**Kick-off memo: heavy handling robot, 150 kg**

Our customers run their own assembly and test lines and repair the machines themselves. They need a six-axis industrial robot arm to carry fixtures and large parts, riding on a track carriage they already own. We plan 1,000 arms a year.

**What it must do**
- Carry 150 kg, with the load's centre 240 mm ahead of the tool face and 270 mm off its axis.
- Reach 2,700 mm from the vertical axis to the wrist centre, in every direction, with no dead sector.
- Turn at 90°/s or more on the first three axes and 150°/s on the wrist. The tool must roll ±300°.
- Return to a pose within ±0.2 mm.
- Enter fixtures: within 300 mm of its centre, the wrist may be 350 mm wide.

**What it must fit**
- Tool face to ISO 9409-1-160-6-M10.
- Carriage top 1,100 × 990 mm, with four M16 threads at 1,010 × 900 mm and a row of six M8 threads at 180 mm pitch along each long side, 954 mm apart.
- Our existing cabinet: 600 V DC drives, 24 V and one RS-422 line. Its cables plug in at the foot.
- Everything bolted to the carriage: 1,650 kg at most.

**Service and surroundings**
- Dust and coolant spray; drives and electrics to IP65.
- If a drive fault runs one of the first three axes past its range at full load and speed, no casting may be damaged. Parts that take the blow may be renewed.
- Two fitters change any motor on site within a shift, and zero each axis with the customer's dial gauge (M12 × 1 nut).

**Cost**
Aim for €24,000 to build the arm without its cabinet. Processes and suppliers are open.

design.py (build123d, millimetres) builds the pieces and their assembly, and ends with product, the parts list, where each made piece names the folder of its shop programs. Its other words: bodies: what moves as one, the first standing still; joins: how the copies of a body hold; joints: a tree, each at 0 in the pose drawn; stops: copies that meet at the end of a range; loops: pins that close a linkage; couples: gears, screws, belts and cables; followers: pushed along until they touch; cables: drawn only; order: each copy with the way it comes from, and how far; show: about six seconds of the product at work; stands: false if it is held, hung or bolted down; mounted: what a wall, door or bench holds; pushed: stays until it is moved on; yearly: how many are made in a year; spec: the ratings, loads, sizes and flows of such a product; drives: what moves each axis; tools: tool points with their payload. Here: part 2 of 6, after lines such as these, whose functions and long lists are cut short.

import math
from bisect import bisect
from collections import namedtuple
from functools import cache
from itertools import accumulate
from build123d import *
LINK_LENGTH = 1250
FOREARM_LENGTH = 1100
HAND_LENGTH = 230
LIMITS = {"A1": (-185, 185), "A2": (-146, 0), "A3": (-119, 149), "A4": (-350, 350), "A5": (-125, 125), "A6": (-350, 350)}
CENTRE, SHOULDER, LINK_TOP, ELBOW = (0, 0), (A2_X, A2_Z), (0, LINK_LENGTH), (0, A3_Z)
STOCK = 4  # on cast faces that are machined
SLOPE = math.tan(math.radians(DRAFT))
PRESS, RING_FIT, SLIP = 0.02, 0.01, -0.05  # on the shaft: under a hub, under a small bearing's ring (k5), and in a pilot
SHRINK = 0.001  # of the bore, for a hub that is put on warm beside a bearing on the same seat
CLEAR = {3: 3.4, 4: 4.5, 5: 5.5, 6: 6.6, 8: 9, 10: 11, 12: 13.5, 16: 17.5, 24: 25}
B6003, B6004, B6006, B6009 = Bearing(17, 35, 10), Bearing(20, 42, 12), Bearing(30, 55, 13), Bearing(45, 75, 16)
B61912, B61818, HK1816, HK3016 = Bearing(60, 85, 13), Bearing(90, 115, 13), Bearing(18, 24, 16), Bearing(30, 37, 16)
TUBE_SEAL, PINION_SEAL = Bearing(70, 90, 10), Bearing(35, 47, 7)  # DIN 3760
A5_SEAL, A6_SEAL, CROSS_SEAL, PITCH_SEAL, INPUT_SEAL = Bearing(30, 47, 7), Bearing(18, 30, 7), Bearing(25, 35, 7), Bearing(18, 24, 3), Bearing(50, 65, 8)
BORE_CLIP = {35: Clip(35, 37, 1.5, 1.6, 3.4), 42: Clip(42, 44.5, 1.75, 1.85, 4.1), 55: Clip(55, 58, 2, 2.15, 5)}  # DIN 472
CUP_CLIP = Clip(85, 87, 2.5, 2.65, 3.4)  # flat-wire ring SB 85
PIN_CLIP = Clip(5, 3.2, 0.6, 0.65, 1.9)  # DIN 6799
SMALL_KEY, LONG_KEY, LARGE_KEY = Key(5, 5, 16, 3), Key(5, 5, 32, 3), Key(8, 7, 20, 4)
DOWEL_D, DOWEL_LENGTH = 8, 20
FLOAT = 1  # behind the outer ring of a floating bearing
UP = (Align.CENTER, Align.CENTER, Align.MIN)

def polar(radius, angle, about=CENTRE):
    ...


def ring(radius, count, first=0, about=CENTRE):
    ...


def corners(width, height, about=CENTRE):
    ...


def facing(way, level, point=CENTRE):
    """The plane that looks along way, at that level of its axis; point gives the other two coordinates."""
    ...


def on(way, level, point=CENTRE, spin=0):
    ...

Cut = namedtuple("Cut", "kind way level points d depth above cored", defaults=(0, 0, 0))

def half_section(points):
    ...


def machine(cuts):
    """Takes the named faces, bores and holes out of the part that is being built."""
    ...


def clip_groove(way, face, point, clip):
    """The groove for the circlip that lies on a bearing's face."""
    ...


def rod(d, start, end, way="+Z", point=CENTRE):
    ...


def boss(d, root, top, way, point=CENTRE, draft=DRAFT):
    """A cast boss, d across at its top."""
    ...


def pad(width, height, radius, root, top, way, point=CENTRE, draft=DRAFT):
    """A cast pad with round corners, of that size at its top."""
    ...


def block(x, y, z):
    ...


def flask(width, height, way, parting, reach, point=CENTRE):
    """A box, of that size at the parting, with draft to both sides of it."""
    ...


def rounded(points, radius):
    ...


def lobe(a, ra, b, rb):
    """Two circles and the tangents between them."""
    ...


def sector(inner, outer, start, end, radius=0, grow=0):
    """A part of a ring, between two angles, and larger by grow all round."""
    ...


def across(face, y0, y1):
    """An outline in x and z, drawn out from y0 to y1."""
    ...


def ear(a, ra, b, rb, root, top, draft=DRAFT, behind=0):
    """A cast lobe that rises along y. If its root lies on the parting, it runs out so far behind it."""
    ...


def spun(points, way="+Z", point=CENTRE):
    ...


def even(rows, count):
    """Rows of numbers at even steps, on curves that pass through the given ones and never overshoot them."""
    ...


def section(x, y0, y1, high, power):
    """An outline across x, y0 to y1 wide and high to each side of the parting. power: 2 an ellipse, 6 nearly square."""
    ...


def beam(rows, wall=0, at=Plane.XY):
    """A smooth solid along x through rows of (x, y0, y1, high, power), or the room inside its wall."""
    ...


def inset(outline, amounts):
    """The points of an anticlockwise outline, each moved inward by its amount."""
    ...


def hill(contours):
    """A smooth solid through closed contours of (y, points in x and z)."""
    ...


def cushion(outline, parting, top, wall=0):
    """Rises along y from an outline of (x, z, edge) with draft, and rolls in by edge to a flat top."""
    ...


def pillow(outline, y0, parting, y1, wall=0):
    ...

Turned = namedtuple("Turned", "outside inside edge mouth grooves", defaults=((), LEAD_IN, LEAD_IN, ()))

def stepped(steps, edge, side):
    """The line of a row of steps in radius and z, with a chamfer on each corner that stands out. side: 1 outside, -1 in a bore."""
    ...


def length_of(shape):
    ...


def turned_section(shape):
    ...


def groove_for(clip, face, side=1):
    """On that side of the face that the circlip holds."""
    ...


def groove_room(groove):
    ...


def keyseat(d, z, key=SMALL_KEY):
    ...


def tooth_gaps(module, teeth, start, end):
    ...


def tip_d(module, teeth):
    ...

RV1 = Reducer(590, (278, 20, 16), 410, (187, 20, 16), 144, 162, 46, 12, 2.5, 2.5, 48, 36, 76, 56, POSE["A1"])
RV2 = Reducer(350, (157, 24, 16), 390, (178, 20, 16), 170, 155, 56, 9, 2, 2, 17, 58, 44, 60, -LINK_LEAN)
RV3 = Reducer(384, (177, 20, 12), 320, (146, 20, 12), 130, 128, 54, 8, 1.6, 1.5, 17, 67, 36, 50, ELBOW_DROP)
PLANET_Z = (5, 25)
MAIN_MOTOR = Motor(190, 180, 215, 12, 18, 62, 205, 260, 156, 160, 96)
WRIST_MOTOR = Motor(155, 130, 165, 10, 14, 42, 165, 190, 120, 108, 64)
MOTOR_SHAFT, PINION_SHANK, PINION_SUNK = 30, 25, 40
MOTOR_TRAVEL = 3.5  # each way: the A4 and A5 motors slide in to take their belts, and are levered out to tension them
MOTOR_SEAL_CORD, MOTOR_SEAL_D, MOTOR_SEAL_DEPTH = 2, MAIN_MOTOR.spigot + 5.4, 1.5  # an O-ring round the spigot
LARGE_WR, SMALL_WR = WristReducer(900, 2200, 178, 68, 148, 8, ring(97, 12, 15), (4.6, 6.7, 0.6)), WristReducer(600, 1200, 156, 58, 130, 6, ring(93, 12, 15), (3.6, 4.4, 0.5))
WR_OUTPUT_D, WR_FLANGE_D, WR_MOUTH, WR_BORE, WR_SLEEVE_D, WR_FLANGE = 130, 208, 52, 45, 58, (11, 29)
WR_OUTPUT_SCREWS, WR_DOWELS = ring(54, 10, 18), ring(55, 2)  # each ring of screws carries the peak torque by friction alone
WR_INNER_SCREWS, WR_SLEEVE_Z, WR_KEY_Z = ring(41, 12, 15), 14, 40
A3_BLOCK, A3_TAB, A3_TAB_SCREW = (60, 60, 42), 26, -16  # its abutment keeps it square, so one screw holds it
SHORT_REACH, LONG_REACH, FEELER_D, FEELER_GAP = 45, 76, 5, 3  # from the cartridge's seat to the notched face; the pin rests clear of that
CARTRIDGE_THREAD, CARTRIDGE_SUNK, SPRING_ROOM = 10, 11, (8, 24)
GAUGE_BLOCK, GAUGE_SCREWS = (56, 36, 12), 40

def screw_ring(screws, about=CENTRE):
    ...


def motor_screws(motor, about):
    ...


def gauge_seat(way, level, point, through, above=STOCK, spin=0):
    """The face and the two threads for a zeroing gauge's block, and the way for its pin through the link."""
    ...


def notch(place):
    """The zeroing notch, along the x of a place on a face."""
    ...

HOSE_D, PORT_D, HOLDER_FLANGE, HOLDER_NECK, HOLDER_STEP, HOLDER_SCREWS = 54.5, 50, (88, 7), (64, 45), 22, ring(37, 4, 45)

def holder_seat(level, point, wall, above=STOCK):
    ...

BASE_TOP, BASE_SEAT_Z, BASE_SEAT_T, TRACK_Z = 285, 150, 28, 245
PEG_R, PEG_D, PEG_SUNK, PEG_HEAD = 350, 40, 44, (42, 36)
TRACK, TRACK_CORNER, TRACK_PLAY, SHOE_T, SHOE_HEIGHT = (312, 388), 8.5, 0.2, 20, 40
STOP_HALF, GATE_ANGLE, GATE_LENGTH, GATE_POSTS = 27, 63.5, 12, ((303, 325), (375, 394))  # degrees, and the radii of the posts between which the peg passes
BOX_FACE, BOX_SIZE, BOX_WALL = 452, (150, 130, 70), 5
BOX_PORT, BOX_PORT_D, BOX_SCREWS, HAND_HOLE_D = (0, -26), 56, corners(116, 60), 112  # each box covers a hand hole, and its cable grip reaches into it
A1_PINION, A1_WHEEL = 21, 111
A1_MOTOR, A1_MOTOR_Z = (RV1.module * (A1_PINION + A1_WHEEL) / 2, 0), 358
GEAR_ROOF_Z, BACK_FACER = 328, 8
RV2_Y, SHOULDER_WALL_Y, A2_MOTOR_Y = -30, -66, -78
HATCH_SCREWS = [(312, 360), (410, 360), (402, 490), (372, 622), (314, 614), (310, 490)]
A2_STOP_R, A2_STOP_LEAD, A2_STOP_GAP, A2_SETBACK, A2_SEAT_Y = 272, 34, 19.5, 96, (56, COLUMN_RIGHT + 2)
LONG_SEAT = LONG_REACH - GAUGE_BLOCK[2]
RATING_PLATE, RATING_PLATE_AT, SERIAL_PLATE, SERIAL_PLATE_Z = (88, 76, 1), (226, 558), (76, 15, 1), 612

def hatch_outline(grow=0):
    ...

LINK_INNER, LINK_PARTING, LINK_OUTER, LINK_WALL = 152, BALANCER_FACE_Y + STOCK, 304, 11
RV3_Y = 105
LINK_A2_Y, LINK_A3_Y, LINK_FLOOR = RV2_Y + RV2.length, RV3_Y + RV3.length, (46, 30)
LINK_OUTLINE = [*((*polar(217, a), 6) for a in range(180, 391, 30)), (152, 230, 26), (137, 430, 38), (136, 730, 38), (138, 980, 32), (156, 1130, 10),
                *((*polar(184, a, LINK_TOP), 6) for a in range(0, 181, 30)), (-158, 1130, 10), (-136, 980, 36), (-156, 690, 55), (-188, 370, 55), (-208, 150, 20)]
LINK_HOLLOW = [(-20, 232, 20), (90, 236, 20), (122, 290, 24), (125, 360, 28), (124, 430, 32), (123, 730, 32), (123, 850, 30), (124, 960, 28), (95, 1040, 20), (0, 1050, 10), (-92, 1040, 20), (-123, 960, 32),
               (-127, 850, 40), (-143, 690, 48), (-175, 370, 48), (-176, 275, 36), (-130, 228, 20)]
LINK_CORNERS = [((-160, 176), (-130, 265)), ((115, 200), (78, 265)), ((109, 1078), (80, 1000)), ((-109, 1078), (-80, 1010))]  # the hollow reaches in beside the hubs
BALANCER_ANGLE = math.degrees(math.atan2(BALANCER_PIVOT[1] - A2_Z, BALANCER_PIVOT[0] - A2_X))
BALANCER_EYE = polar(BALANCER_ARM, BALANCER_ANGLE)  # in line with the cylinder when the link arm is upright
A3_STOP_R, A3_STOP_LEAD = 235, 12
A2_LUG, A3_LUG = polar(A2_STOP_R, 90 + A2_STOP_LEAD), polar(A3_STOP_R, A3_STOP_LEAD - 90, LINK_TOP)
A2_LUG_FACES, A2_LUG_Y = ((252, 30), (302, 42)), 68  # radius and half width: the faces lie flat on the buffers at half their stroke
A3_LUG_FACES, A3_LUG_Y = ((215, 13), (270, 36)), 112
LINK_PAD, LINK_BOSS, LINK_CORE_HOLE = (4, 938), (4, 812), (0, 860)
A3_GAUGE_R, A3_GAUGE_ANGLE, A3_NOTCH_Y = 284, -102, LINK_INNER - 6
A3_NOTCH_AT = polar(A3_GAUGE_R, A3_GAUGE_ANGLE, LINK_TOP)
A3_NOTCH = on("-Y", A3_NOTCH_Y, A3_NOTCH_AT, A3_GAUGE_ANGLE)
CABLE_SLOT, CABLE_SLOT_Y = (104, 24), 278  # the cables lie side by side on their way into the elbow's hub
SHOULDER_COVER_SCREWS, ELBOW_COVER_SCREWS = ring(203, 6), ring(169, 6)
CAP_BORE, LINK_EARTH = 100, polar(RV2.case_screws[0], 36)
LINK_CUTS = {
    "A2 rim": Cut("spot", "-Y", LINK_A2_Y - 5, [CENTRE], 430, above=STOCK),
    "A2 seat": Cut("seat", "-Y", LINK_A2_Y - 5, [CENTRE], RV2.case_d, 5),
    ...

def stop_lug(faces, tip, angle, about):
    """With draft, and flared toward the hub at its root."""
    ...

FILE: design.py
@cache
def link_outside():
    with BuildPart() as part:
        add(pillow(LINK_OUTLINE, LINK_INNER, LINK_PARTING, LINK_OUTER))
        add(boss(410, LINK_INNER + 10, LINK_A2_Y - 5 - STOCK, "-Y"))
        add(ear(polar(120, BALANCER_ANGLE), 90, BALANCER_EYE, 44, LINK_PARTING, LINK_INNER + 10, behind=2))
        add(stop_lug(A2_LUG_FACES, A2_LUG_Y, 90 + A2_STOP_LEAD, CENTRE))
        add(stop_lug(A3_LUG_FACES, A3_LUG_Y, A3_STOP_LEAD - 90, LINK_TOP))
        add([boss(22, LINK_INNER + 5, A3_NOTCH_Y - STOCK, "-Y", A3_NOTCH_AT, 25), pad(64, 72, 22, LINK_INNER + 3, LINK_INNER - 3, "-Y", LINK_PAD, 35)])
        add(boss(46, LINK_INNER + 5, LINK_INNER - 10, "-Y", LINK_BOSS, 25))
    return part.part


@cache
def link_room():
    out = LINK_OUTER + 60
    with BuildPart() as part:
        add(pillow(LINK_HOLLOW, LINK_INNER + LINK_WALL, LINK_PARTING, LINK_OUTER - LINK_WALL))
        for point, seat, floor, radius in ((CENTRE, LINK_A2_Y, LINK_FLOOR[0], 194), (LINK_TOP, LINK_A3_Y, LINK_FLOOR[1], 159)):
            add(spun([(0, seat + 20), (radius - 50, seat + 20), (radius - 32, seat + floor + 2), (radius, seat + floor + 2), (radius + 1, LINK_OUTER - 5), (radius - 2, out), (0, out)], "+Y", point))
        add([across(lobe(tip, 23, root, 36), LINK_INNER + 20, LINK_OUTER - 20) for tip, root in LINK_CORNERS])
        add([rod(64, 150, 280, "+Z", (0, LINK_PARTING + 6)), boss(CAP_BORE - 12, LINK_PARTING + 20, out, "+Y", LINK_CORE_HOLE)])
        add(pad(*CABLE_SLOT, 11, 980, LINK_LENGTH - 140, "+Z", (0, CABLE_SLOT_Y), 0))
        add([boss(d, LINK_INNER, LINK_INNER + floor, "+Y", p, 15) for p, d, floor in ((A2_LUG, 110, 48), (A3_LUG, 110, 26))], mode=Mode.SUBTRACT)
    return part.part


def elbow_pocket():
    return boss(RV3.case_d + 14, LINK_INNER - 1, LINK_A3_Y - 5 - STOCK, "+Y", LINK_TOP)


def make_link_arm():
    with BuildPart() as part:
        add(link_outside())
        add([link_room(), elbow_pocket()], mode=Mode.SUBTRACT)
        machine(LINK_CUTS)
        add(notch(A3_NOTCH), mode=Mode.SUBTRACT)
    return part.part


# ---------------------------------------------------------------- forearm, about the A4 axis under the elbow
FORE_FRONT, FORE_BAND, FORE_REAR, FORE_HALF, FORE_WALL = -597, -547, 198, 84, 12
FORE_R = 127
# x, lowest z, highest z, half width, fullness
FORE_TUBE = [(FORE_BAND - 10, -129, 129, 129, 2), (-400, -130, 130, 130, 2), (-250, -134, 134, 130, 2), (-80, -122, 168, 126, 2.1), (50, -88, 182, 118, 2.2), (130, -50, 160, 102, 2.2), (185, 0, 112, 66, 2)]
FORE_WEDGE = [(-390, 0, 30), (-350, -95, 30), (-270, -134, 30), (-130, -160, 26), (0, -188, 22), (130, -228, 14), (230, -256, 10), (300, -200, 10), (320, 0, 10), (300, 200, 10), (230, 258, 10), (120, 252, 14),
              (0, 236, 20), (-100, 210, 22), (-180, 194, 20), (-250, 194, 18), (-300, 165, 22), (-350, 100, 30)]
BULKHEAD, BELT_POCKET_R, BELT_FLOOR_R = (122, 142), 52, 47
MOTOR_PLATE_T, WRIST_MOTOR_PITCH = 22, 164
WRIST_MOTORS = {"A4": (0, WRIST_MOTOR_PITCH), "A5": (0, -WRIST_MOTOR_PITCH), "A6": CENTRE}
MOTOR_PLATE_SCREWS, MOTOR_PLATE_DOWELS = corners(136, 152) + corners(136, 400), [(68, 130), (-68, -130)]
A3_MOTOR_Y, PINION_FLOOR_Y = -134, RV3_Y - 10 - B6006.width - FLOAT
FORE_CAP, FORE_CAP_Y, FORE_PORT = (-396, 0), -133, (88, -164)
FORE_PLUGS, FORE_STUDS, FORE_EARTH, FORE_BOSS_Y = [(-24, -100), (-187, 132)], [(-276, 118), (-250, -108)], (75, -93), -FORE_HALF - 6
FORE_HOSE, FORE_HOSE_Y = (-290, 135), 100  # in the sector that the link arm never sweeps
CLAMPS, CLAMP_BORE, CLAMP_RISE = [(61, 90), (61, 25)], 41.5, 32  # on the bulkhead: they keep the harness off the drive tubes
A3_GAUGE, A3_GAUGE_Y = polar(A3_GAUGE_R, A3_GAUGE_ANGLE, ELBOW), A3_NOTCH_Y - LONG_SEAT
GAUGE_EAR, GAUGE_EAR_TOP = [(-150, -112), (-98, -236), (-24, -251), (24, -165), (10, -120)], 108
ROOT_SCREWS, ROOT_PILOT = ring(114, 12, 15), 200
# The A3 buffers stand against the two ends of a cast rib, in milled pockets that leave them room to bulge
A3_STOP_GAP, A3_SEAT_Y, A3_RIB, A3_POCKET, A3_POCKET_SPAN, POCKET_CUTTER = 25.5, (96, 133), (199, 262), (198, 282), 32, 12
A3_STOPS = [((A3_STOP_LEAD - limit - side * A3_STOP_GAP) % 360, side) for limit, side in zip(LIMITS["A3"], (-1, 1))]  # each abutment's angle, and the side from which the lug comes
A3_BUFFER_SCREWS = [polar(A3_TAB_SCREW, angle + side * 90, polar(A3_STOP_R, angle, ELBOW)) for angle, side in A3_STOPS]
FOREARM_CUTS = {
    "A3 rim": Cut("spot", "+Y", RV3_Y + 5, [ELBOW], 406, above=A3_SEAT_Y[1] + STOCK - RV3_Y - 5),
    "A3 seat": Cut("seat", "+Y", RV3_Y + 5, [ELBOW], RV3.flange_d, 5),
    "pinion bearing": Cut("seat", "+Y", RV3_Y, [ELBOW], B6006.d, RV3_Y - PINION_FLOOR_Y),  # it floats, as the motor locates the pinion
    "pinion way": Cut("recess", "+Y", PINION_FLOOR_Y, [ELBOW], 40, 13),
    "pinion seal": Cut("recess", "+Y", PINION_FLOOR_Y, [ELBOW], PINION_SEAL.d, PINION_SEAL.width, cored=38),
    "pinion circlip": clip_groove("+Y", RV3_Y - 10, ELBOW, BORE_CLIP[55]),
    "A3 screws": Cut("tap", "+Y", RV3_Y, screw_ring(RV3.carrier_screws, ELBOW), 12, 26),
    "A3 dowel": Cut("ream", "+Y", RV3_Y, [polar(RV3.carrier_screws[0], 0, ELBOW)], DOWEL_D, 11),
    "buffer faces": Cut("spot", "+Y", A3_SEAT_Y[1], A3_BUFFER_SCREWS, 76, above=STOCK),
    "buffer screws": Cut("tap", "+Y", A3_SEAT_Y[1], A3_BUFFER_SCREWS, 8, 20),
    **holder_seat(FORE_HOSE_Y, FORE_HOSE, 26, A3_SEAT_Y[1] + STOCK - FORE_HOSE_Y),
    "left port": Cut("recess", "-Y", -FORE_HALF, [FORE_PORT], PORT_D, FORE_WALL + 6),
    "motor face": Cut("spot", "-Y", A3_MOTOR_Y, [ELBOW], 280, above=STOCK, cored=160),
    "motor seal": Cut("recess", "-Y", A3_MOTOR_Y, [ELBOW], MOTOR_SEAL_D, MOTOR_SEAL_DEPTH, cored=160),
    "motor pilot": Cut("seat", "-Y", A3_MOTOR_Y + MOTOR_SEAL_DEPTH, [ELBOW], MAIN_MOTOR.spigot, 6.5, cored=160),
    "motor screws": Cut("tap", "-Y", A3_MOTOR_Y, motor_screws(MAIN_MOTOR, ELBOW), 12, 26),
    "cap face": Cut("spot", "-Y", FORE_CAP_Y, [FORE_CAP], 130, above=STOCK, cored=90),
    "cap bore": Cut("seat", "-Y", FORE_CAP_Y, [FORE_CAP], CAP_BORE, 14, cored=90),
    "plug faces": Cut("spot", "-Y", FORE_BOSS_Y, FORE_PLUGS, 40, above=STOCK),
    "plug threads": Cut("thread", "-Y", FORE_BOSS_Y, FORE_PLUGS, 18, 26),
    "screw faces": Cut("spot", "-Y", FORE_BOSS_Y, [*FORE_STUDS, FORE_EARTH], 24, above=STOCK),
    "accessory threads": Cut("tap", "-Y", FORE_BOSS_Y, FORE_STUDS, 8, 12),
    "earth screw": Cut("tap", "-Y", FORE_BOSS_Y, [FORE_EARTH], 8, 12),
    **gauge_seat("-Y", A3_GAUGE_Y, A3_GAUGE, GAUGE_EAR_TOP - A3_GAUGE_Y + 1, spin=A3_GAUGE_ANGLE + 90),
    "front face": Cut("spot", "-X", FORE_FRONT, [CENTRE], 270, above=6, cored=180),
    "wrist pilot": Cut("seat", "-X", FORE_FRONT, [CENTRE], ROOT_PILOT, 8, cored=186),
    "wrist screws": Cut("tap", "-X", FORE_FRONT, ROOT_SCREWS, 10, 22),
    "rear face": Cut("spot", "+X", FORE_REAR, [(0, z) for z in (-170, 0, 170)], 250, above=6),
    "shaft bearing": Cut("seat", "+X", BULKHEAD[1], [CENTRE], B6009.d, B6009.width + FLOAT, cored=56),
    "shaft way": Cut("recess", "+X", BULKHEAD[1] - B6009.width - FLOAT, [CENTRE], 68, 5, cored=56),
    "plate screws": Cut("tap", "+X", FORE_REAR, MOTOR_PLATE_SCREWS, 8, 20),
    "plate dowels": Cut("ream", "+X", FORE_REAR, MOTOR_PLATE_DOWELS, DOWEL_D, 10),
    "clamp heads": Cut("recess", "+X", FORE_REAR, CLAMPS, 11, 36),
    "clamp screws": Cut("drill", "+X", FORE_REAR - 36, CLAMPS, CLEAR[6], FORE_REAR - 36 - BULKHEAD[0]),
}


def belt_pocket(radius, level):
    """The outline round the four rear pulleys, at that level of x. Its floor is milled, to clear the motors' shafts."""
    return facing("+X", level) * lobe(WRIST_MOTORS["A5"], radius, WRIST_MOTORS["A4"], radius)


def buffer_rib():
    """With draft, and with stock on its ends."""
    (start, _), (end, _) = A3_STOPS
    levels = ((FORE_HALF - 2 * FORE_WALL, STOCK + 2.5), (A3_SEAT_Y[1] + STOCK, STOCK))
    return Solid.make_loft([facing("-Y", y, ELBOW) * sector(*A3_RIB, start, end, grow, grow).outer_wire() for y, grow in levels], True)


def a3_pocket(stop, less=0):
    angle, side = stop
    return Pos(*ELBOW) * sector(*A3_POCKET, *sorted((angle, angle + side * A3_POCKET_SPAN)), 0 if less else POCKET_CUTTER / 2 + 0.5, -less)


def a3_backing():
    """The tube's wall, carried on under the rib and round the lower pocket."""
    (inner, outer), (start, _), (end, _) = A3_POCKET, *A3_STOPS
    return across(Pos(*ELBOW) * sector(inner - FORE_WALL, outer + FORE_WALL, start, end + A3_POCKET_SPAN), A3_SEAT_Y[0] - FORE_WALL, A3_SEAT_Y[1])


@cache
def forearm_outside():
    front, rear = FORE_FRONT - STOCK, FORE_REAR + STOCK
    with BuildPart() as part:
        add(beam(FORE_TUBE, at=Plane.XZ) & block((FORE_BAND, 300), (-200, 200), (-300, 300)))
        add(pillow(FORE_WEDGE, -FORE_HALF, 0, FORE_HALF))
        add(rod(2 * FORE_R, front - 10, FORE_BAND + 10, "+X"))
        add(pad(198, 198, 30, -60, A3_MOTOR_Y - STOCK, "-Y", ELBOW, 10))
        add(spun([(0, 0), (186, 0), (202, 72), (201, RV3_Y + 5 + STOCK), (0, RV3_Y + 5 + STOCK)], "+Y", ELBOW))
        add(boss(116, -100, FORE_CAP_Y - STOCK, "-Y", FORE_CAP, 8))
        add([boss(d, -50, FORE_BOSS_Y - STOCK, "-Y", p, 10) for d, points in ((32, FORE_PLUGS), (20, [*FORE_STUDS, FORE_EARTH])) for p in points])
        add(buffer_rib())
        add(spun([(0, -60), (14, -60), (49, 0), (45, FORE_HOSE_Y + STOCK), (0, FORE_HOSE_Y + STOCK)], "+Y", FORE_HOSE))
        add(Solid.make_loft([facing("-Y", y) * rounded(inset(GAUGE_EAR, [by] * len(GAUGE_EAR)), 14 - by).outer_wire() for y, by in ((A3_GAUGE_Y - STOCK, 0), (GAUGE_EAR_TOP, 2))], True))
        add(flask(rear - front + 3, 700, "+Y", 0, 200, ((front + rear) / 2, 0)), mode=Mode.INTERSECT)
    return part.part


@cache
def forearm_room():
    with BuildPart() as part:
        add(beam(FORE_TUBE, FORE_WALL, Plane.XZ))
        add(pillow(FORE_WEDGE, -FORE_HALF, 0, FORE_HALF, FORE_WALL))
        add(block((FORE_BAND + 4, BULKHEAD[0]), (-200, 200), (-300, 300)), mode=Mode.INTERSECT)
        add(spun([(0, 70), (41, 70), (55, 90), (150, 90), (162, 66), (196, 66), (220, 140), (0, 140)], "+Y", ELBOW), mode=Mode.SUBTRACT)
        add([pad(190, 190, 26, -140, -98, "+Y", ELBOW), a3_backing()], mode=Mode.SUBTRACT)
        add(spun([(0, -20), (8, -20), (29, 20), (29, FORE_HOSE_Y - 24), (0, FORE_HOSE_Y - 24)], "+Y", FORE_HOSE))
        add([rod(ROOT_PILOT - 2 * STOCK, FORE_FRONT - 90, FORE_BAND + 20, "+X"), rod(60, 100, 160, "+X"), boss(166, -50, -190, "-Y", ELBOW), boss(CAP_BORE - 12, -60, -190, "-Y", FORE_CAP)])
        add(Solid.extrude(belt_pocket(BELT_POCKET_R, BULKHEAD[1] + STOCK), (140, 0, 0)))
    return part.part


def make_forearm():
    with BuildPart() as part:
        add(forearm_outside())
        add(forearm_room(), mode=Mode.SUBTRACT)
        extrude(belt_pocket(BELT_FLOOR_R, BULKHEAD[1]), amount=2 * STOCK, dir=(1, 0, 0), mode=Mode.SUBTRACT)
        add([across(a3_pocket(stop), A3_SEAT_Y[0], A3_SEAT_Y[1] + 2 * STOCK) for stop in A3_STOPS], mode=Mode.SUBTRACT)
        machine(FOREARM_CUTS)
    return part.part


# ---------------------------------------------------------------- wrist fork and swing housing, about the wrist's centre
FORK_FLANGE, FORK_FLANGE_D, FORK_PILOT = (336, 358), 220, 86
A4_OUTPUT_X = 392
CHEEK_R, THIN_CHEEK, THICK_CHEEK, BELT_FLOOR_Y = 85, (-106, -78), (98, 140), 116
CROSS_X = {"A6": 179, "A5": 255}  # 1 short of the belts' centres, so that these go on slack
TENSIONERS, TENSIONER_THROW = {"A5": (120, 21), "A6": (76, 18)}, 4  # the screws of the eccentric idlers
CHEEK_PILOT = 2
BLOCK_Y, BLOCK_R, BLOCK_HEADS = (50, 98, 114), 42, 8  # the heads of its screws are sunk, under the A5 belt
# x, from y, to y, half height, fullness
FORK_ROWS = [*((-CHEEK_R * math.cos(math.radians(a)), -110, 136, CHEEK_R * math.sin(math.radians(a)), 6) for a in (8, 18, 30, 45, 60, 75, 90)),
             (110, -110, 136, 76, 6), (210, -108, 134, 78, 5), (280, -104, 122, 77, 3.6), (FORK_FLANGE[0] + 8, -100, 102, 77, 2.8)]
FORK_HOLLOW = [(144, -92, 36, 24, 4), (162, -97, 38, 39, 4), (200, -97, 38, 52, 4), (250, -95, 38, 64, 4), (312, -84, 38, 56, 2.8)]
CROTCH = [(0, 126), (30, 133), (48, 147), (60, 182), (90, 262)]  # height over the parting, and how far back the gap reaches there
COVER_OUTLINE = [*((*polar(82, a), 14) for a in range(90, 271, 30)), (100, -73, 14), (200, -72, 14), *((*polar(66, a, (CROSS_X["A5"], 0)), 14) for a in range(-80, 81, 40)), (200, 72, 14), (100, 73, 14)]
COVER_SCREWS = [*(polar(71, a) for a in (110, 156, 204, 250)), (30, -68), (30, 68), (190, -62), (190, 62), *(polar(56, a, (CROSS_X["A5"], 0)) for a in (-50, 50))]
# Tightened to 55 N m (34 kN) on washers of 300 HV, the fork's screws press the casting with 155 MPa and carry 5,000 N m by friction; two dowels keep A4's zero
FORK_SCREWS = [polar(99, middle + 15 * k) for middle in (90, 270) for k in range(-2, 3)]  # none beside the cheeks, where no cutter reaches their faces
FORK_DOWELS, FORK_DOWEL = ring(92, 2), (12, 28)
BLOCK_SCREWS = [(sum(CROSS_X.values()) / 2, side * 49) for side in (-1, 1)]
TRUNNION_SCREWS, TRUNNION_PILOT = ring(62, 24, 7.5), 96
A5_GAUGE = (100, 0)
FORK_PLUG, FORK_PLUG_Z = (240, 24), 75  # filler and drain of the mitre gears' oil bath
# The buffers in the crotch, above and below, take 150 J over 6 mm with 50 kN. Each stands on a boss, which a web ties to the other
A5_BUFFER, A5_BUFFER_Z, A5_BUFFER_D, A5_BUFFER_T, A5_STUD = (171, -10), 37, 40, 20, (6, 8)
A5_BOSS_D, A5_BOSS_Z, A5_WEB, A5_STRIKE = 68, 19, ((158, -10), (58, 18)), LIMITS["A5"][1] + 0.5
CROTCH_SIDES = {"upper": ("+Z", 1), "lower": ("-Z", -1)}
FORK_CUTS = {
    "flange face": Cut("spot", "+X", FORK_FLANGE[1], [CENTRE], 230, above=8, cored=70),
    "pilot": Cut("seat", "+X", FORK_FLANGE[1], [CENTRE], FORK_PILOT, 60, cored=76),
    "flange screws": Cut("drill", "+X", FORK_FLANGE[1], FORK_SCREWS, CLEAR[10], FORK_FLANGE[1] - FORK_FLANGE[0]),
    "flange dowels": Cut("ream", "+X", FORK_FLANGE[1], FORK_DOWELS, FORK_DOWEL[0], FORK_DOWEL[1] / 2 + 1),
    "cover face": Cut("spot", "+Y", THICK_CHEEK[1], [(x, 0) for x in (0, 125, 250)], 210, above=6),
    "screw room": Cut("recess", "+Y", THICK_CHEEK[1], [CENTRE], 130, THICK_CHEEK[1] - BELT_FLOOR_Y),
    "input bearing": Cut("seat", "+Y", BELT_FLOOR_Y, [CENTRE], B6009.d, BELT_FLOOR_Y - THICK_CHEEK[0] + 8),
    "reducer pilot": Cut("groove", "+Y", THICK_CHEEK[0], [CENTRE], WR_OUTPUT_D, 8, cored=B6009.d),  # back-faced through the bearing's seat, in line with it
    "output heads": Cut("recess", "+Y", BELT_FLOOR_Y, WR_OUTPUT_SCREWS, 21, 10),
    "output screws": Cut("drill", "+Y", BELT_FLOOR_Y - 10, WR_OUTPUT_SCREWS, CLEAR[10], 15),
    "output dowels": Cut("ream", "+Y", BELT_FLOOR_Y, WR_DOWELS, DOWEL_D, 26),
    "block screws": Cut("tap", "+Y", BLOCK_Y[1], BLOCK_SCREWS, 8, 19),
    "tensioner screws": Cut("thread", "+Y", BELT_FLOOR_Y, list(TENSIONERS.values()), 8, 26),
    "cover screws": Cut("tap", "+Y", THICK_CHEEK[1], COVER_SCREWS, 5, 13),
    "trunnion face": Cut("spot", "-Y", THIN_CHEEK[0], [CENTRE], 2 * CHEEK_R + 2, above=6),
    "trunnion pilot": Cut("seat", "-Y", THIN_CHEEK[0], [CENTRE], TRUNNION_PILOT, 30),
    "trunnion screws": Cut("tap", "-Y", THIN_CHEEK[0], TRUNNION_SCREWS, 5, 13),
    **gauge_seat("-Y", THIN_CHEEK[0] - 1, A5_GAUGE, 31, spin=90),
    **{f"{half} {name}": cut for half, (way, side) in CROTCH_SIDES.items() for name, cut in {
        "plug face": Cut("spot", way, side * FORK_PLUG_Z, [FORK_PLUG], 28, above=STOCK),
        "oil plug": Cut("thread", way, side * FORK_PLUG_Z, [FORK_PLUG], 18, 34),
        "buffer seat": Cut("spot", way, side * A5_BUFFER_Z, [A5_BUFFER], A5_BUFFER_D + 8, above=30),
        "striker room": Cut("spot", way, side * (A5_BUFFER_Z + A5_BUFFER_T / 2), [A5_BUFFER], A5_BUFFER_D + 20, above=22, cored=A5_BUFFER_D + 8),
        "buffer thread": Cut("tap", way, side * A5_BUFFER_Z, [A5_BUFFER], A5_STUD[0], A5_STUD[1] + 2),
    }.items()},
}


def fork_gap():
    """The gap between the cheeks, which opens to both sides of the parting."""
    halves = [Solid.make_loft([Pos(0, 0, side * z) * rounded([(-150, THIN_CHEEK[1] - z * SLOPE), (x, THIN_CHEEK[1] - z * SLOPE), (x, THICK_CHEEK[0] + 1 + z * SLOPE), (-150, THICK_CHEEK[0] + 1 + z * SLOPE)], 28).outer_wire()
                               for z, x in even(CROTCH, 20)]) for side in (1, -1)]
    return halves


@cache
def fork_outside():
    face = FORK_FLANGE[1] + STOCK
    left, seat, right = THIN_CHEEK[0] - 5, THICK_CHEEK[0] - CHEEK_PILOT - STOCK, THICK_CHEEK[1] + 5
    with BuildPart() as part:
        add(beam(FORK_ROWS))
        add(hill([(y, inset(COVER_OUTLINE, [by] * len(COVER_OUTLINE))) for y, by in ((40, 22), (75, 7), (110, 1), (right + 3, 0))]))
        add(rod(156, THIN_CHEEK[1] + 5, left - 3, "-Y"))
        for half in fork_gap():
            add(half, mode=Mode.SUBTRACT)
        add(rod(WR_OUTPUT_D + 14, seat - 5, BELT_FLOOR_Y, "+Y") & flask(400, 200, "+Z", 0, 100, (0, seat + 100)))
        add(spun([(0, FORK_FLANGE[0] - 14), (74, FORK_FLANGE[0] - 14), (FORK_FLANGE_D / 2 - 3, FORK_FLANGE[0] - 3), (FORK_FLANGE_D / 2, FORK_FLANGE[0] + 1), (FORK_FLANGE_D / 2, face + 5), (0, face + 5)], "+X"))
        add(flask(2 * face + 2, right - left, "+Z", 0, 150, (0, (left + right) / 2)), mode=Mode.INTERSECT)
    return part.part


def cross_outline(radius):
    return lobe((CROSS_X["A6"], 0), radius, (CROSS_X["A5"], 0), radius)


def ear_outline(radius):
    return lobe(BLOCK_SCREWS[0], radius, BLOCK_SCREWS[1], radius)


def belt_outlines():
    """The belt room, and its widening round the A5 tensioner."""
    ends, bulge = (CENTRE, (CROSS_X["A5"], 0)), (TENSIONERS["A5"][0] + 2, 16)
    return [lobe(ends[0], BELT_ROOM_R, ends[1], BELT_ROOM_R), *(lobe(end, BELT_ROOM_R - 2, bulge, BELT_ROOM_R - 2) for end in ends)]


@cache
def fork_room():
    with BuildPart() as part:
        add(beam(FORK_HOLLOW))
        add([boss(A5_BOSS_D, side * CHEEK_R, side * A5_BOSS_Z, way, A5_BUFFER, 10) for way, side in (("-Z", 1), ("+Z", -1))], mode=Mode.SUBTRACT)
        add(pad(*A5_WEB[1], 8, -A5_BUFFER_Z, A5_BUFFER_Z, "+Z", A5_WEB[0], 0), mode=Mode.SUBTRACT)
        add(spun([(0, 199), (29, 199), (39.5, 208.5), (39.5, FORK_FLANGE[1] + 60), (0, FORK_FLANGE[1] + 60)], "+X"))
        add(Solid.make_loft([facing("-Y", y) * cross_outline(r).outer_wire() for y, r in ((19, 30), (28, BLOCK_R - 2), (THICK_CHEEK[1] + 50, BLOCK_R - 2))], True))
        add(Solid.extrude(Face(section(306, -87, 92, 63, 2.8)), (26, 0, 0)))
    return part.part


BELT_ROOM_R, EAR_ROOM_R = 46, 16.5
HEAD_LEDGE = 75  # the flange's front is milled flat beyond this height, under the screw heads


def make_wrist_fork():
    with BuildPart() as part:
        add(fork_outside())
        add(fork_room(), mode=Mode.SUBTRACT)
        add(block((-80, 80), (60, THICK_CHEEK[0] - CHEEK_PILOT), (-90, 90)), mode=Mode.SUBTRACT)
        add([block((FORK_FLANGE[0] - 16.3, FORK_FLANGE[0]), (-90, 90), z) for z in ((HEAD_LEDGE, 120), (-120, -HEAD_LEDGE))], mode=Mode.SUBTRACT)
        add([across(outline, BELT_FLOOR_Y, 150) for outline in belt_outlines()], mode=Mode.SUBTRACT)
        add(across(cross_outline(BLOCK_R), BLOCK_Y[0] - 1, 150), mode=Mode.SUBTRACT)
        add(across(ear_outline(EAR_ROOM_R), BLOCK_Y[1], 150), mode=Mode.SUBTRACT)
        machine(FORK_CUTS)
    return part.part


A6_OUTPUT = 203  # from the wrist's centre
SWING_R, SWING_Y = 108, (-60, THICK_CHEEK[0] - WR_FLANGE[1])
NOSE = A6_OUTPUT - WR_FLANGE[1]
SWING_CAP_SCREWS, SWING_CAP_PILOT = ring(95, 24, 7.5), 104
A6_BEARING, A6_BEARING_RIM = 70, 75
SWING_CUTS = {
    "A5 face": Cut("spot", "+Y", SWING_Y[1], [CENTRE], 2 * SWING_R + 2, above=12, cored=90),
    "A5 seat": Cut("seat", "+Y", SWING_Y[1], [CENTRE], LARGE_WR.body_d, LARGE_WR.length - WR_FLANGE[1] + 2, cored=90),
    "A5 screws": Cut("tap", "+Y", SWING_Y[1], LARGE_WR.screws, 8, 20),
    "cap face": Cut("spot", "-Y", SWING_Y[0], [CENTRE], 2 * SWING_R + 2, above=18, cored=90),
    "cap pilot": Cut("seat", "-Y", SWING_Y[0], [CENTRE], SWING_CAP_PILOT, 14, cored=90),
    "cap screws": Cut("tap", "-Y", SWING_Y[0], SWING_CAP_SCREWS, 6, 16),
    "A6 face": Cut("spot", "-X", -NOSE, [CENTRE], 236, above=9, cored=130),
    "A6 seat": Cut("seat", "-X", -NOSE, [CENTRE], SMALL_WR.body_d, SMALL_WR.length - WR_FLANGE[1] + 2, cored=120),
    "A6 screws": Cut("tap", "-X", -NOSE, SMALL_WR.screws, 8, 20),
    "bearing face": Cut("spot", "-X", -A6_BEARING_RIM, [CENTRE], 52, above=STOCK),
    "input bearing": Cut("seat", "-X", -A6_BEARING_RIM, [CENTRE], B6004.d, B6004.width + A6_BEARING_RIM - A6_BEARING),
    "shaft way": Cut("recess", "-X", B6004.width - A6_BEARING, [CENTRE], 36, 16),
    "circlip": clip_groove("-X", -A6_BEARING, CENTRE, BORE_CLIP[42]),
    "plug face": Cut("spot", "+X", SWING_R - 2, [CENTRE], 28, above=STOCK),
    "oil plug": Cut("thread", "+X", SWING_R - 2, [CENTRE], 18, 25),  # turned up it fills, turned down it drains
}


def striker(way, side):
    """A pad on the nose, which comes to lie flat on an A5 buffer"""
    top = Rot(0, -side * A5_STRIKE, 0) * on(way, side * (A5_BUFFER_Z + A5_BUFFER_T), A5_BUFFER)
    return top * pad(2 * A5_BUFFER_D, A5_BUFFER_D, A5_BUFFER_D / 2 - 1, 36, 0, "-Z", (-A5_BUFFER_D / 2, 0), 10)


@cache
def swing_outside():
    left, right = SWING_Y[0] - STOCK, SWING_Y[1] + STOCK
    with BuildPart() as part:
        add(spun([(0, left - 5), (SWING_R - 3, left - 5), (SWING_R - 3, left + 16), (SWING_R, left + 20), (SWING_R, right + 5), (0, right + 5)], "+Y"))
        add(flask(300, right - left + 2, "+Z", 0, 150, (0, (left + right) / 2)), mode=Mode.INTERSECT)
        with BuildSketch():
            with BuildLine():
                flare = ThreePointArc((-70, 58), (-115, 77), (-151, WR_FLANGE_D / 2))
                Polyline(flare @ 1, (-NOSE - 8, WR_FLANGE_D / 2), (-NOSE - 8, 0), (-70, 0), flare @ 0)
            make_face()
        revolve(axis=Axis.X)
        add([striker(way, side) for way, side in CROTCH_SIDES.values()])
        add(flask(2 * (NOSE + STOCK + 1), 300, "+Z", 0, 150), mode=Mode.INTERSECT)
    return part.part

@cache
def swing_room():
    with BuildPart() as part:
        add(spun([(0, -110), (48, -110), (48, 32), (85, 32), (85, 120), (0, 120)], "+Y"))
        add(across(rounded([(-51, -60), (0, -86), (58, -61), (82, -21), (82, 21), (58, 61), (0, 86), (-51, 60)], 30), -38, 34))
        add(spun([(0, 40), (14, 40), (14, A6_BEARING_RIM + STOCK), (34, A6_BEARING_RIM + STOCK), (44, 102), (62, 125), (74, 147), (74, NOSE + 60), (0, NOSE + 60)], "-X"))
    return part.part


def make_swing_housing():
    with BuildPart() as part:
        add(swing_outside())
        add(swing_room(), mode=Mode.SUBTRACT)
        machine(SWING_CUTS)
    return part.part


# ---------------------------------------------------------------- covers, boxes and small fittings
COVER_T, LINK_COVER_T, LID_T, CLINCH_HOLE = 2, 3, 4, 6.4
SHOULDER_COVER_D, ELBOW_COVER_D = 424, 356
BOX_FLOOR, BOARD_Z, BOARD_AT, BOARD_SIZE = 6, 18, (0, 22), (100, 60, 1.6)
BOARD_HOLES, LID_SCREWS = corners(90, 50), corners(128, 108)
BOARD_POSTS = [(x, y + BOARD_AT[1]) for x, y in BOARD_HOLES]
MOTOR_SOCKET, MOTOR_SOCKET_SCREWS, DATA_SOCKET_D, DATA_SOCKET_SCREWS = (82, 74), corners(110, 65), 23, corners(30, 30)  # Han 32 B and M23 bulkhead cut-outs
BOX_CUTS = {
    "rim": Cut("spot", "+Z", BOX_SIZE[2], [CENTRE], 210, above=3),
    "lid screws": Cut("tap", "+Z", BOX_SIZE[2], LID_SCREWS, 5, 13),
    "board seats": Cut("spot", "+Z", BOARD_Z, BOARD_POSTS, 11, above=2),
    "back": Cut("spot", "-Z", 0, [CENTRE], 210, above=3),
    "board screws": Cut("thread", "-Z", 0, BOARD_POSTS, 3, BOARD_Z),
    "port": Cut("recess", "-Z", 0, [BOX_PORT], BOX_PORT_D, BOX_FLOOR + 1),
    "screws": Cut("drill", "-Z", 0, BOX_SCREWS, CLEAR[6], BOX_FLOOR),
}
GAUGE_CUTS = {
    "cartridge thread": Cut("thread", "+Z", GAUGE_BLOCK[2], [CENTRE], CARTRIDGE_THREAD, GAUGE_BLOCK[2]),
    "screws": Cut("drill", "+Z", GAUGE_BLOCK[2], ring(GAUGE_SCREWS / 2, 2), CLEAR[5], GAUGE_BLOCK[2]),
}
SHOE_CUTS = {"sockets": Cut("point", "-Y", -SHOE_T, ring(20, 2, 0, (0, SHOE_HEIGHT / 2)), 10, 10)}
SHOES = [Rot(0, 0, -STOP_HALF) * on("-Z", SHOE_HEIGHT, (PEG_R, 0)), Rot(0, 0, STOP_HALF) * on("+Z", 0, (PEG_R, 0))]
MOTOR_PLATE_SIZE = (164, 492)
BELT_WINDOW, BELT_WINDOW_AT = (96, 36), 56  # the A6 motor goes on last and covers the two windows through which the belts are guided and gauged
MOTOR_PLATE_CUTS = {
    "middle pilot": Cut("seat", "+Z", MOTOR_PLATE_T, [CENTRE], WRIST_MOTOR.spigot, 4.5),
    "shaft way": Cut("recess", "+Z", MOTOR_PLATE_T - 4.5, [CENTRE], 48, 6),
    "motor screws": Cut("tap", "+Z", MOTOR_PLATE_T, [p for motor in WRIST_MOTORS.values() for p in motor_screws(WRIST_MOTOR, motor)], 10, MOTOR_PLATE_T + 1),
    "heads": Cut("recess", "+Z", MOTOR_PLATE_T, MOTOR_PLATE_SCREWS, 15, 9),
    "screws": Cut("drill", "+Z", MOTOR_PLATE_T - 9, MOTOR_PLATE_SCREWS, CLEAR[8], MOTOR_PLATE_T - 9),
    "bearing": Cut("seat", "-Z", 0, [CENTRE], B6006.d, B6006.width + FLOAT),
    "dowels": Cut("ream", "-Z", 0, MOTOR_PLATE_DOWELS, DOWEL_D, 11),
}
CROSS_POINTS = [(x, 0) for x in CROSS_X.values()]
CROSS_BLOCK_CUTS = {
    "shaft ways": Cut("seat", "+Y", BLOCK_Y[2], CROSS_POINTS, CROSS_SEAL.d, BLOCK_Y[2] - BLOCK_Y[0]),
    "outer bearings": Cut("seat", "+Y", BLOCK_Y[2], CROSS_POINTS, B6004.d, B6004.width),
    "heads": Cut("recess", "+Y", BLOCK_Y[2], BLOCK_SCREWS, 14, BLOCK_HEADS),
    "screws": Cut("drill", "+Y", BLOCK_Y[2] - BLOCK_HEADS, BLOCK_SCREWS, CLEAR[8], BLOCK_Y[2] - BLOCK_HEADS - BLOCK_Y[1]),
    "inner bearings": Cut("seat", "-Y", BLOCK_Y[0], CROSS_POINTS, B6004.d, B6004.width),
}


def flat_cover(outline, thickness, screws, d, window=None):
    with BuildPart() as part:
        extrude(outline, amount=thickness, dir=(0, 0, 1))
        with Locations(*screws):
            Hole(CLEAR[d] / 2)
        if window:
            extrude(window, amount=thickness, dir=(0, 0, 1), mode=Mode.SUBTRACT)
    return part.part


def disc(d):
    return Face(Wire.make_circle(d / 2))


def make_column_cover():
    return flat_cover(hatch_outline(), COVER_T, HATCH_SCREWS, 6)


def hub_cover(d, screws):
    with BuildPart() as part:
        add(flat_cover(disc(d), LINK_COVER_T, screws, 6, disc(PORT_D + 6)))
        with Locations(*HOLDER_SCREWS):
            Hole(CLINCH_HOLE / 2)
    return part.part


def make_shoulder_cover():
    return hub_cover(SHOULDER_COVER_D, SHOULDER_COVER_SCREWS)


def make_elbow_cover():
    return hub_cover(ELBOW_COVER_D, ELBOW_COVER_SCREWS)


def name_plate(width, height, thickness):
    with BuildPart() as part:
        with BuildSketch():
            RectangleRounded(width, height, 3)
        extrude(amount=thickness)
    return part.part


def make_rating_plate():
    return name_plate(*RATING_PLATE)


def make_serial_plate():
    return name_plate(*SERIAL_PLATE)


def lid_cuts(screws):
    return {"socket screws": Cut("thread", "+Z", LID_T, screws, 4, LID_T)}


def lid(window, screws):
    with BuildPart() as part:
        add(flat_cover(rounded(corners(*BOX_SIZE[:2]), 12), LID_T, LID_SCREWS, 5, window))
        machine(lid_cuts(screws))
    return part.part


def make_motor_box_lid():
    return lid(rounded(corners(*MOTOR_SOCKET), 3), MOTOR_SOCKET_SCREWS)


def make_resolver_box_lid():
    return lid(disc(DATA_SOCKET_D), DATA_SOCKET_SCREWS)


def box_outside():
    return pad(BOX_SIZE[0] - 5, BOX_SIZE[1] - 5, 10, BOX_SIZE[2] + 3, -3, "-Z")


def box_room():
    width, height, rim = BOX_SIZE[0] - 2 * BOX_WALL, BOX_SIZE[1] - 2 * BOX_WALL, BOX_SIZE[2] + 3
    with BuildPart() as part:
        add(pad(width - 5, height - 5, 5, rim, BOX_FLOOR, "-Z"))
        add([pad(22, 22, 7, 0, rim, "+Z", (x + math.copysign(4, x), y + math.copysign(4, y))) for x, y in LID_SCREWS], mode=Mode.SUBTRACT)
        add([boss(8, 0, BOARD_Z + 2, "+Z", p, 4) for p in BOX_CUTS["board seats"].points], mode=Mode.SUBTRACT)
    return part.part


def make_junction_box():
    with BuildPart() as part:
        add(box_outside())
        add(box_room(), mode=Mode.SUBTRACT)
        machine(BOX_CUTS)
    return part.part


def make_resolver_board():
    with BuildPart() as part:
        Box(*BOARD_SIZE, align=UP)
        with Locations(*BOARD_HOLES):
            Hole(1.6)
    return part.part


def milled(outline, thickness, cuts):
    with BuildPart() as part:
        extrude(outline, amount=thickness, dir=(0, 0, 1))
        machine(cuts)
    return part.part


def gauge_outline():
    return rounded(corners(*GAUGE_BLOCK[:2]), 4)


def shoe_outline():
    with BuildSketch() as sketch:
        add(Pos(-PEG_R, 0) * sector(TRACK[0] + TRACK_PLAY, TRACK[1] - TRACK_PLAY, -STOP_HALF, 0, TRACK_CORNER))
        Rectangle(PEG_R, 2 * SHOE_T, mode=Mode.INTERSECT)
    return sketch.face()


def motor_plate_outline():
    return rounded(corners(*MOTOR_PLATE_SIZE), 14)


def make_gauge_block():
    return milled(gauge_outline(), GAUGE_BLOCK[2], GAUGE_CUTS)


def make_trailing_stop():
    """One of the two steel shoes on the ends of the A1 buffer."""
    return milled(shoe_outline(), SHOE_HEIGHT, SHOE_CUTS)


def motor_plate_slots():
    """The guides for the spigots of the two outer motors, and the belt windows."""
    reach, radius = (BELT_WINDOW[0] - BELT_WINDOW[1]) / 2, BELT_WINDOW[1] / 2
    return ([lobe((0, z - MOTOR_TRAVEL), WRIST_MOTOR.spigot / 2, (0, z + MOTOR_TRAVEL), WRIST_MOTOR.spigot / 2) for z in (-WRIST_MOTOR_PITCH, WRIST_MOTOR_PITCH)],
            [lobe((-reach, z), radius, (reach, z), radius) for z in (-BELT_WINDOW_AT, BELT_WINDOW_AT)])


def make_motor_plate():
    with BuildPart() as part:
        add(milled(motor_plate_outline(), MOTOR_PLATE_T, MOTOR_PLATE_CUTS))
        for slots in motor_plate_slots():
            extrude(Sketch(slots), amount=MOTOR_PLATE_T, dir=(0, 0, 1), mode=Mode.SUBTRACT)
    return part.part


def block_flange():
    with BuildSketch() as sketch:
        add([cross_outline(BLOCK_R + SLIP), ear_outline(10)])
        fillet([v for v in sketch.vertices() if abs(abs(v.Y) - BLOCK_R) < 1 and abs(v.X - BLOCK_SCREWS[0][0]) < 20], 6.5)
    return sketch.face()


def make_cross_block():
    with BuildPart() as part:
        add(across(cross_outline(BLOCK_R + SLIP), *BLOCK_Y[:2]))
        add(across(block_flange(), *BLOCK_Y[1:]))
        machine(CROSS_BLOCK_CUTS)
    return part.part


# ---------------------------------------------------------------- turned pieces
def turned(shape, cuts=None, keys=(), teeth=None):
    """A turned blank with its holes, its keyseats as (diameter, z, key), and its teeth as (module, count, from, to)."""
    with BuildPart() as part:
        revolve(turned_section(shape), Axis.Z)
        for groove in shape.grooves:
            add(groove_room(groove), mode=Mode.SUBTRACT)
        if teeth:
            add(tooth_gaps(*teeth), mode=Mode.SUBTRACT)
        for seat in keys:
            add(keyseat(*seat), mode=Mode.SUBTRACT)
        if cuts:
            machine(cuts)
    return part.part


TUBE_COLLAR = 30
CABLE_TUBE = Turned([(78, TUBE_COLLAR), (72 + 4 * PRESS, TUBE_COLLAR + BASE_SEAT_T), (TUBE_SEAL.bore, 276)], [(60, 276)], 1)
CORE_CAP = Turned([(CAP_BORE + 4 * PRESS, 12), (112, 16)], [(90, 11), (0, 16)], 1.5)
PROBE_THREAD, PROBE_PITCH, CARTRIDGE_FLATS, CARTRIDGE_COLLAR = 12, 1, 13, 18  # the dial gauge's or probe's union nut screws on in place of the cap
CARTRIDGE = Turned([(CARTRIDGE_THREAD, 8), (7.7, CARTRIDGE_SUNK), (16, CARTRIDGE_COLLAR), (10.4, 20), (PROBE_THREAD, 27)], [(FEELER_D + 0.2, 27)], 0.8, 0)
GAUGE_CAP = Turned([(15, 11)], [(PROBE_THREAD, 9.5), (0, 11)], mouth=0)
FEELER_HEAD = length_of(CARTRIDGE) - 1  # of the pin, above its clip
GAUGE_SPRING = (6.8, 0.4, SPRING_ROOM[1] - CARTRIDGE_SUNK - PIN_CLIP.thickness, 17.5, 12)  # outside, wire, fitted and free length, coils: 0.36 N at rest, 0.72 N in the notch
GAUGE_PIN, LONG_GAUGE_PIN = (Turned([(FEELER_D - 2 * PRESS, reach - FEELER_GAP - CARTRIDGE_SUNK + FEELER_HEAD)], grooves=[groove_for(PIN_CLIP, FEELER_HEAD)]) for reach in (SHORT_REACH, LONG_REACH))
FEELER_TIP = (1, 3)  # across its end, and long
STOP_PEG = Turned([(PEG_D + 3 * PRESS, PEG_SUNK), (PEG_HEAD[0], PEG_SUNK + PEG_HEAD[1])], edge=1)
ROOT_X = A4_OUTPUT_X + WR_FLANGE[1]
ROOT_LENGTH = FOREARM_LENGTH + FORE_FRONT - ROOT_X
WRIST_ROOT = Turned([(252, ROOT_LENGTH), (ROOT_PILOT + 3 * SLIP, ROOT_LENGTH + 7)], [(LARGE_WR.body_d, ROOT_LENGTH + 7)], 1.5)
A4_GAUGE, A4_GAUGE_X, A4_GAUGE_ANGLE = (0, 47.5), 124, 210
ROOT_CUTS = {
    "reducer screws": Cut("tap", "-Z", 0, LARGE_WR.screws, 8, 20),
    "arm screws": Cut("drill", "-Z", 0, ROOT_SCREWS, CLEAR[10], ROOT_LENGTH),
    **gauge_seat("+X", A4_GAUGE_X, A4_GAUGE, A4_GAUGE_X - LARGE_WR.body_d / 2 + 1, 2.5, 90),
}
# Ground spiral mitre gears, bought in matched pairs: they run in oil at up to 13 m/s. Their front and back are measured from the apex.
Mitre = namedtuple("Mitre", "module front hub_d")
MITRE_TEETH, MITRE_SPIRAL, MITRE_HUB, RIGHT_HAND, LEFT_HAND = 20, 35, (24, 48), 1, -1
MESH_LEAD = -360  # a left-hand gear turns a degree for each millimetre that it is pushed into mesh
FORK_MITRE, SWING_MITRE = Mitre(3.5, MITRE_HUB[0], 44), Mitre(2.5, 17, 38)
ROLL_X, ROLL_T = A4_OUTPUT_X + 2, A4_OUTPUT_X + 2 - FORK_FLANGE[1]
TUBE_BEARING_X, CLIP_RIM, GEAR_SHIM = CROSS_X["A5"] + MITRE_HUB[1] + 1, 4, 5
ROLL_BEARING = ROLL_X - TUBE_BEARING_X
ROLL_LENGTH, ROLL_SEAL = ROLL_BEARING + CLIP_RIM + 1, ROLL_BEARING - B6006.width - 4
ROLL_FLANGE = Turned([(FORK_FLANGE_D, ROLL_T), (FORK_PILOT + SLIP, ROLL_LENGTH)], [(WR_OUTPUT_D, 2), (42, ROLL_SEAL - A5_SEAL.width), (A5_SEAL.d, ROLL_BEARING - B6006.width), (B6006.d, ROLL_LENGTH)], 1,
                     grooves=[groove_for(BORE_CLIP[55], ROLL_BEARING)])
ROLL_CUTS = {
    "heads": Cut("recess", "+Z", ROLL_T, WR_OUTPUT_SCREWS, 21, 13),
    "screws": Cut("drill", "+Z", ROLL_T - 13, WR_OUTPUT_SCREWS, CLEAR[10], ROLL_T - 15),
    "dowels": Cut("ream", "+Z", ROLL_T, WR_DOWELS, DOWEL_D, ROLL_T - 1.5),
    "fork screws": Cut("tap", "+Z", ROLL_T, FORK_SCREWS, 10, 24),
    "fork dowels": Cut("ream", "+Z", ROLL_T, FORK_DOWELS, FORK_DOWEL[0], FORK_DOWEL[1] / 2),
}
# The nose sleeve, on the A5 tube's end, locates the A6 shaft beside its gear. The pitch cup does so for the pitch shaft, and goes in with it through the swing cap.
CUP_BEARING, CUP_GROOVE, CUP_PILOT, CUP_FLANGE = CLIP_RIM + B6003.width, groove_for(BORE_CLIP[35], CLIP_RIM, -1), (78, 4), 7
SLEEVE_X = CROSS_X["A6"] + MITRE_HUB[1] + GEAR_SHIM - CLIP_RIM
SLEEVE_LENGTH, SLEEVE_SEAL, SLEEVE_GRIP = CROSS_X["A5"] + MITRE_HUB[0] - SLEEVE_X, CUP_BEARING + 3, 24
NOSE_SLEEVE = Turned([(44, SLEEVE_LENGTH)], [(B6003.d, CUP_BEARING), (A6_SEAL.d, SLEEVE_SEAL + A6_SEAL.width), (25, SLEEVE_LENGTH - SLEEVE_GRIP - 0.5), (30 * (1 - SHRINK), SLEEVE_LENGTH)], grooves=[CUP_GROOVE])
END_CAP, OUTPUT_CAP = (30, 4), (WR_MOUTH, 7)
PITCH_CUP = Turned([(CUP_PILOT[0] + 4 * SLIP, CUP_PILOT[1]), (B61912.d + SLIP, CUP_FLANGE), (44, 22)], [(B6003.d, CUP_BEARING), (END_CAP[0], 22)], grooves=[CUP_GROOVE])
SWING_CAP = Turned([(SWING_CAP_PILOT + SLIP, 11), (208, 25)], [CUP_PILOT, (B61912.d, 25)], 1, grooves=[groove_for(CUP_CLIP, CUP_FLANGE)])
A5_NOTCH = on("+Z", length_of(SWING_CAP), A5_GAUGE)
SWING_CAP_CUTS = {"heads": Cut("recess", "+Z", 25, SWING_CAP_SCREWS, 11, 6), "screws": Cut("drill", "+Z", 19, SWING_CAP_SCREWS, CLEAR[6], 8)}
TRUNNION = Turned([(B61912.bore + PRESS, B61912.width), (66, 17), (TRUNNION_PILOT + SLIP, 45), (146, 53)], [(48, 11), (0, 51), (100, 53)], 1)
TRUNNION_CUTS = {"heads": Cut("recess", "+Z", 53, TRUNNION_SCREWS, 10, 3), "screws": Cut("drill", "+Z", 50, TRUNNION_SCREWS, CLEAR[5], 5)}
TOOL_T = HAND_LENGTH - A6_OUTPUT + 2
TOOL_FLANGE = Turned([(140, 11), (200, TOOL_T)], [(WR_OUTPUT_D, 2), (0, TOOL_T - 8), (100, TOOL_T)], 1)  # ISO 9409-1-160-6-M10
TOOL_CUTS = {
    "tool threads": Cut("thread", "+Z", TOOL_T, ring(80, 6, 30), 10, TOOL_T - 11),
    "tool pin": Cut("ream", "+Z", TOOL_T, [(80, 0)], 10, 12),
    "heads": Cut("recess", "+Z", TOOL_T - 8, WR_INNER_SCREWS, 17, 10),
    "screws": Cut("drill", "+Z", TOOL_T - 18, WR_INNER_SCREWS, CLEAR[10], TOOL_T - 20),
    "dowels": Cut("ream", "-Z", 2, WR_DOWELS, DOWEL_D, 10),
}


def make_cable_tube():
    return turned(CABLE_TUBE)


def make_core_cap():
    return turned(CORE_CAP)


def make_gauge_cartridge():
    with BuildPart() as part:
        add(turned(CARTRIDGE))
        Box(CARTRIDGE_FLATS, 2 * CARTRIDGE_FLATS, length_of(CARTRIDGE), align=UP, mode=Mode.INTERSECT)
    return part.part


def feeler_outline(shape):
    (d, length), = shape.outside
    return [*stepped(shape.outside, shape.edge, 1)[:2], (d / 2, length - FEELER_TIP[1]), (FEELER_TIP[0] / 2, length)]


def feeler(shape):
    with BuildPart() as part:
        revolve(half_section([(0, 0), *feeler_outline(shape), (0, length_of(shape))]), Axis.Z)
        add(groove_room(*shape.grooves), mode=Mode.SUBTRACT)
    return part.part


def make_gauge_pin():
    return feeler(GAUGE_PIN)


def make_long_gauge_pin():
    return feeler(LONG_GAUGE_PIN)


def make_gauge_spring():
    outside, wire, fitted, *_ = GAUGE_SPRING
    return turned(Turned([(outside, fitted)], [(outside - 2 * wire, fitted)], 0, 0))


def make_stop_peg():
    return turned(STOP_PEG)


def make_nose_sleeve():
    return turned(NOSE_SLEEVE)


def make_pitch_cup():
    return turned(PITCH_CUP)


def make_wrist_root():
    return turned(WRIST_ROOT, ROOT_CUTS)


def make_roll_flange():
    return turned(ROLL_FLANGE, ROLL_CUTS)


def make_swing_cap():
    with BuildPart() as part:
        add(turned(SWING_CAP, SWING_CAP_CUTS))
        add(notch(A5_NOTCH), mode=Mode.SUBTRACT)
    return part.part


def make_trunnion():
    return turned(TRUNNION, TRUNNION_CUTS)


def make_tool_flange():
    return turned(TOOL_FLANGE, TOOL_CUTS)


BELT_COVER_Y = 175
BELT_COVER_CUTS = {
    "joint face": Cut("spot", "-Y", THICK_CHEEK[1], [(x, 0) for x in (0, 125, 250)], 210, above=3),
    "screws": Cut("drill", "-Y", THICK_CHEEK[1], COVER_SCREWS, CLEAR[5], 20),
    "heads": Cut("spot", "+Y", THICK_CHEEK[1] + 20, COVER_SCREWS, 12, above=BELT_COVER_Y - THICK_CHEEK[1] - 20),
}


def belt_cover_outside():
    return cushion(COVER_OUTLINE, THICK_CHEEK[1] - 3, BELT_COVER_Y)


def belt_cover_room():
    return ear(CENTRE, 56, (CROSS_X["A5"], 0), 43, THICK_CHEEK[1] - 4, BELT_COVER_Y - 5, 5) + ear((70, 15), 43, (120, 15), 43, THICK_CHEEK[1] - 4, BELT_COVER_Y - 5, 5)


def make_belt_cover():
    with BuildPart() as part:
        add(belt_cover_outside())
        add(belt_cover_room(), mode=Mode.SUBTRACT)
        machine(BELT_COVER_CUTS)
    return part.part


# ---------------------------------------------------------------- gears of the main axes
ROTOR_END = 5  # stands out of a motor's flange
SUN_Z, WHEEL_Z, WHEEL_T, WHEEL_BORE = 252, 296, 25, 100
Shaft = namedtuple("Shaft", "shape keys teeth", defaults=(None,))
SUN = Shaft(Turned([(B61818.bore + PRESS, 13), (97, 15), (tip_d(RV1.module, RV1.sun), WHEEL_Z - SUN_Z), (WHEEL_BORE + 3 * PRESS, 70), (97, GEAR_ROOF_Z - SUN_Z), (B61818.bore + PRESS, 89)], [(RV1.bore, 89)]),
            [(WHEEL_BORE, 57, LARGE_KEY)], (RV1.module, RV1.sun, 15, WHEEL_Z - SUN_Z))
WHEEL = Shaft(Turned([(tip_d(RV1.module, A1_WHEEL), WHEEL_T)], [(WHEEL_BORE, WHEEL_T)]), [], (RV1.module, A1_WHEEL, 0, WHEEL_T))
# from the motor's flange to the pinion's tip
PINION_REACH = {"A1": A1_MOTOR_Z - WHEEL_Z + 1, "A2": RV2_Y + PLANET_Z[1] + 1 - A2_MOTOR_Y, "A3": RV3_Y + PLANET_Z[1] + 1 - A3_MOTOR_Y}


def pinion(axis, module, teeth, width, neck, steps=()):
    """A pinion whose keyed shank is chilled and shrunk into the motor's hollow shaft."""
    shoulder = PINION_REACH[axis] - ROTOR_END
    shape = Turned([(tip_d(module, teeth), width), *steps, (neck, shoulder), (PINION_SHANK + PRESS, shoulder + PINION_SUNK)])
    return Shaft(shape, [(PINION_SHANK, shoulder + PINION_SUNK / 2, LARGE_KEY)], (module, teeth, 0, width))


PINIONS = {"A1": pinion("A1", RV1.module, A1_PINION, 28, 34), "A2": pinion("A2", RV2.module, RV2.sun, 22, 28), "A3": pinion("A3", RV3.module, RV3.sun, 22, 36, [(21, 36), (B6006.bore + RING_FIT, 49 + FLOAT), (PINION_SEAL.bore, 61)])}


def shaft(item):
    return turned(item.shape, None, item.keys, item.teeth)
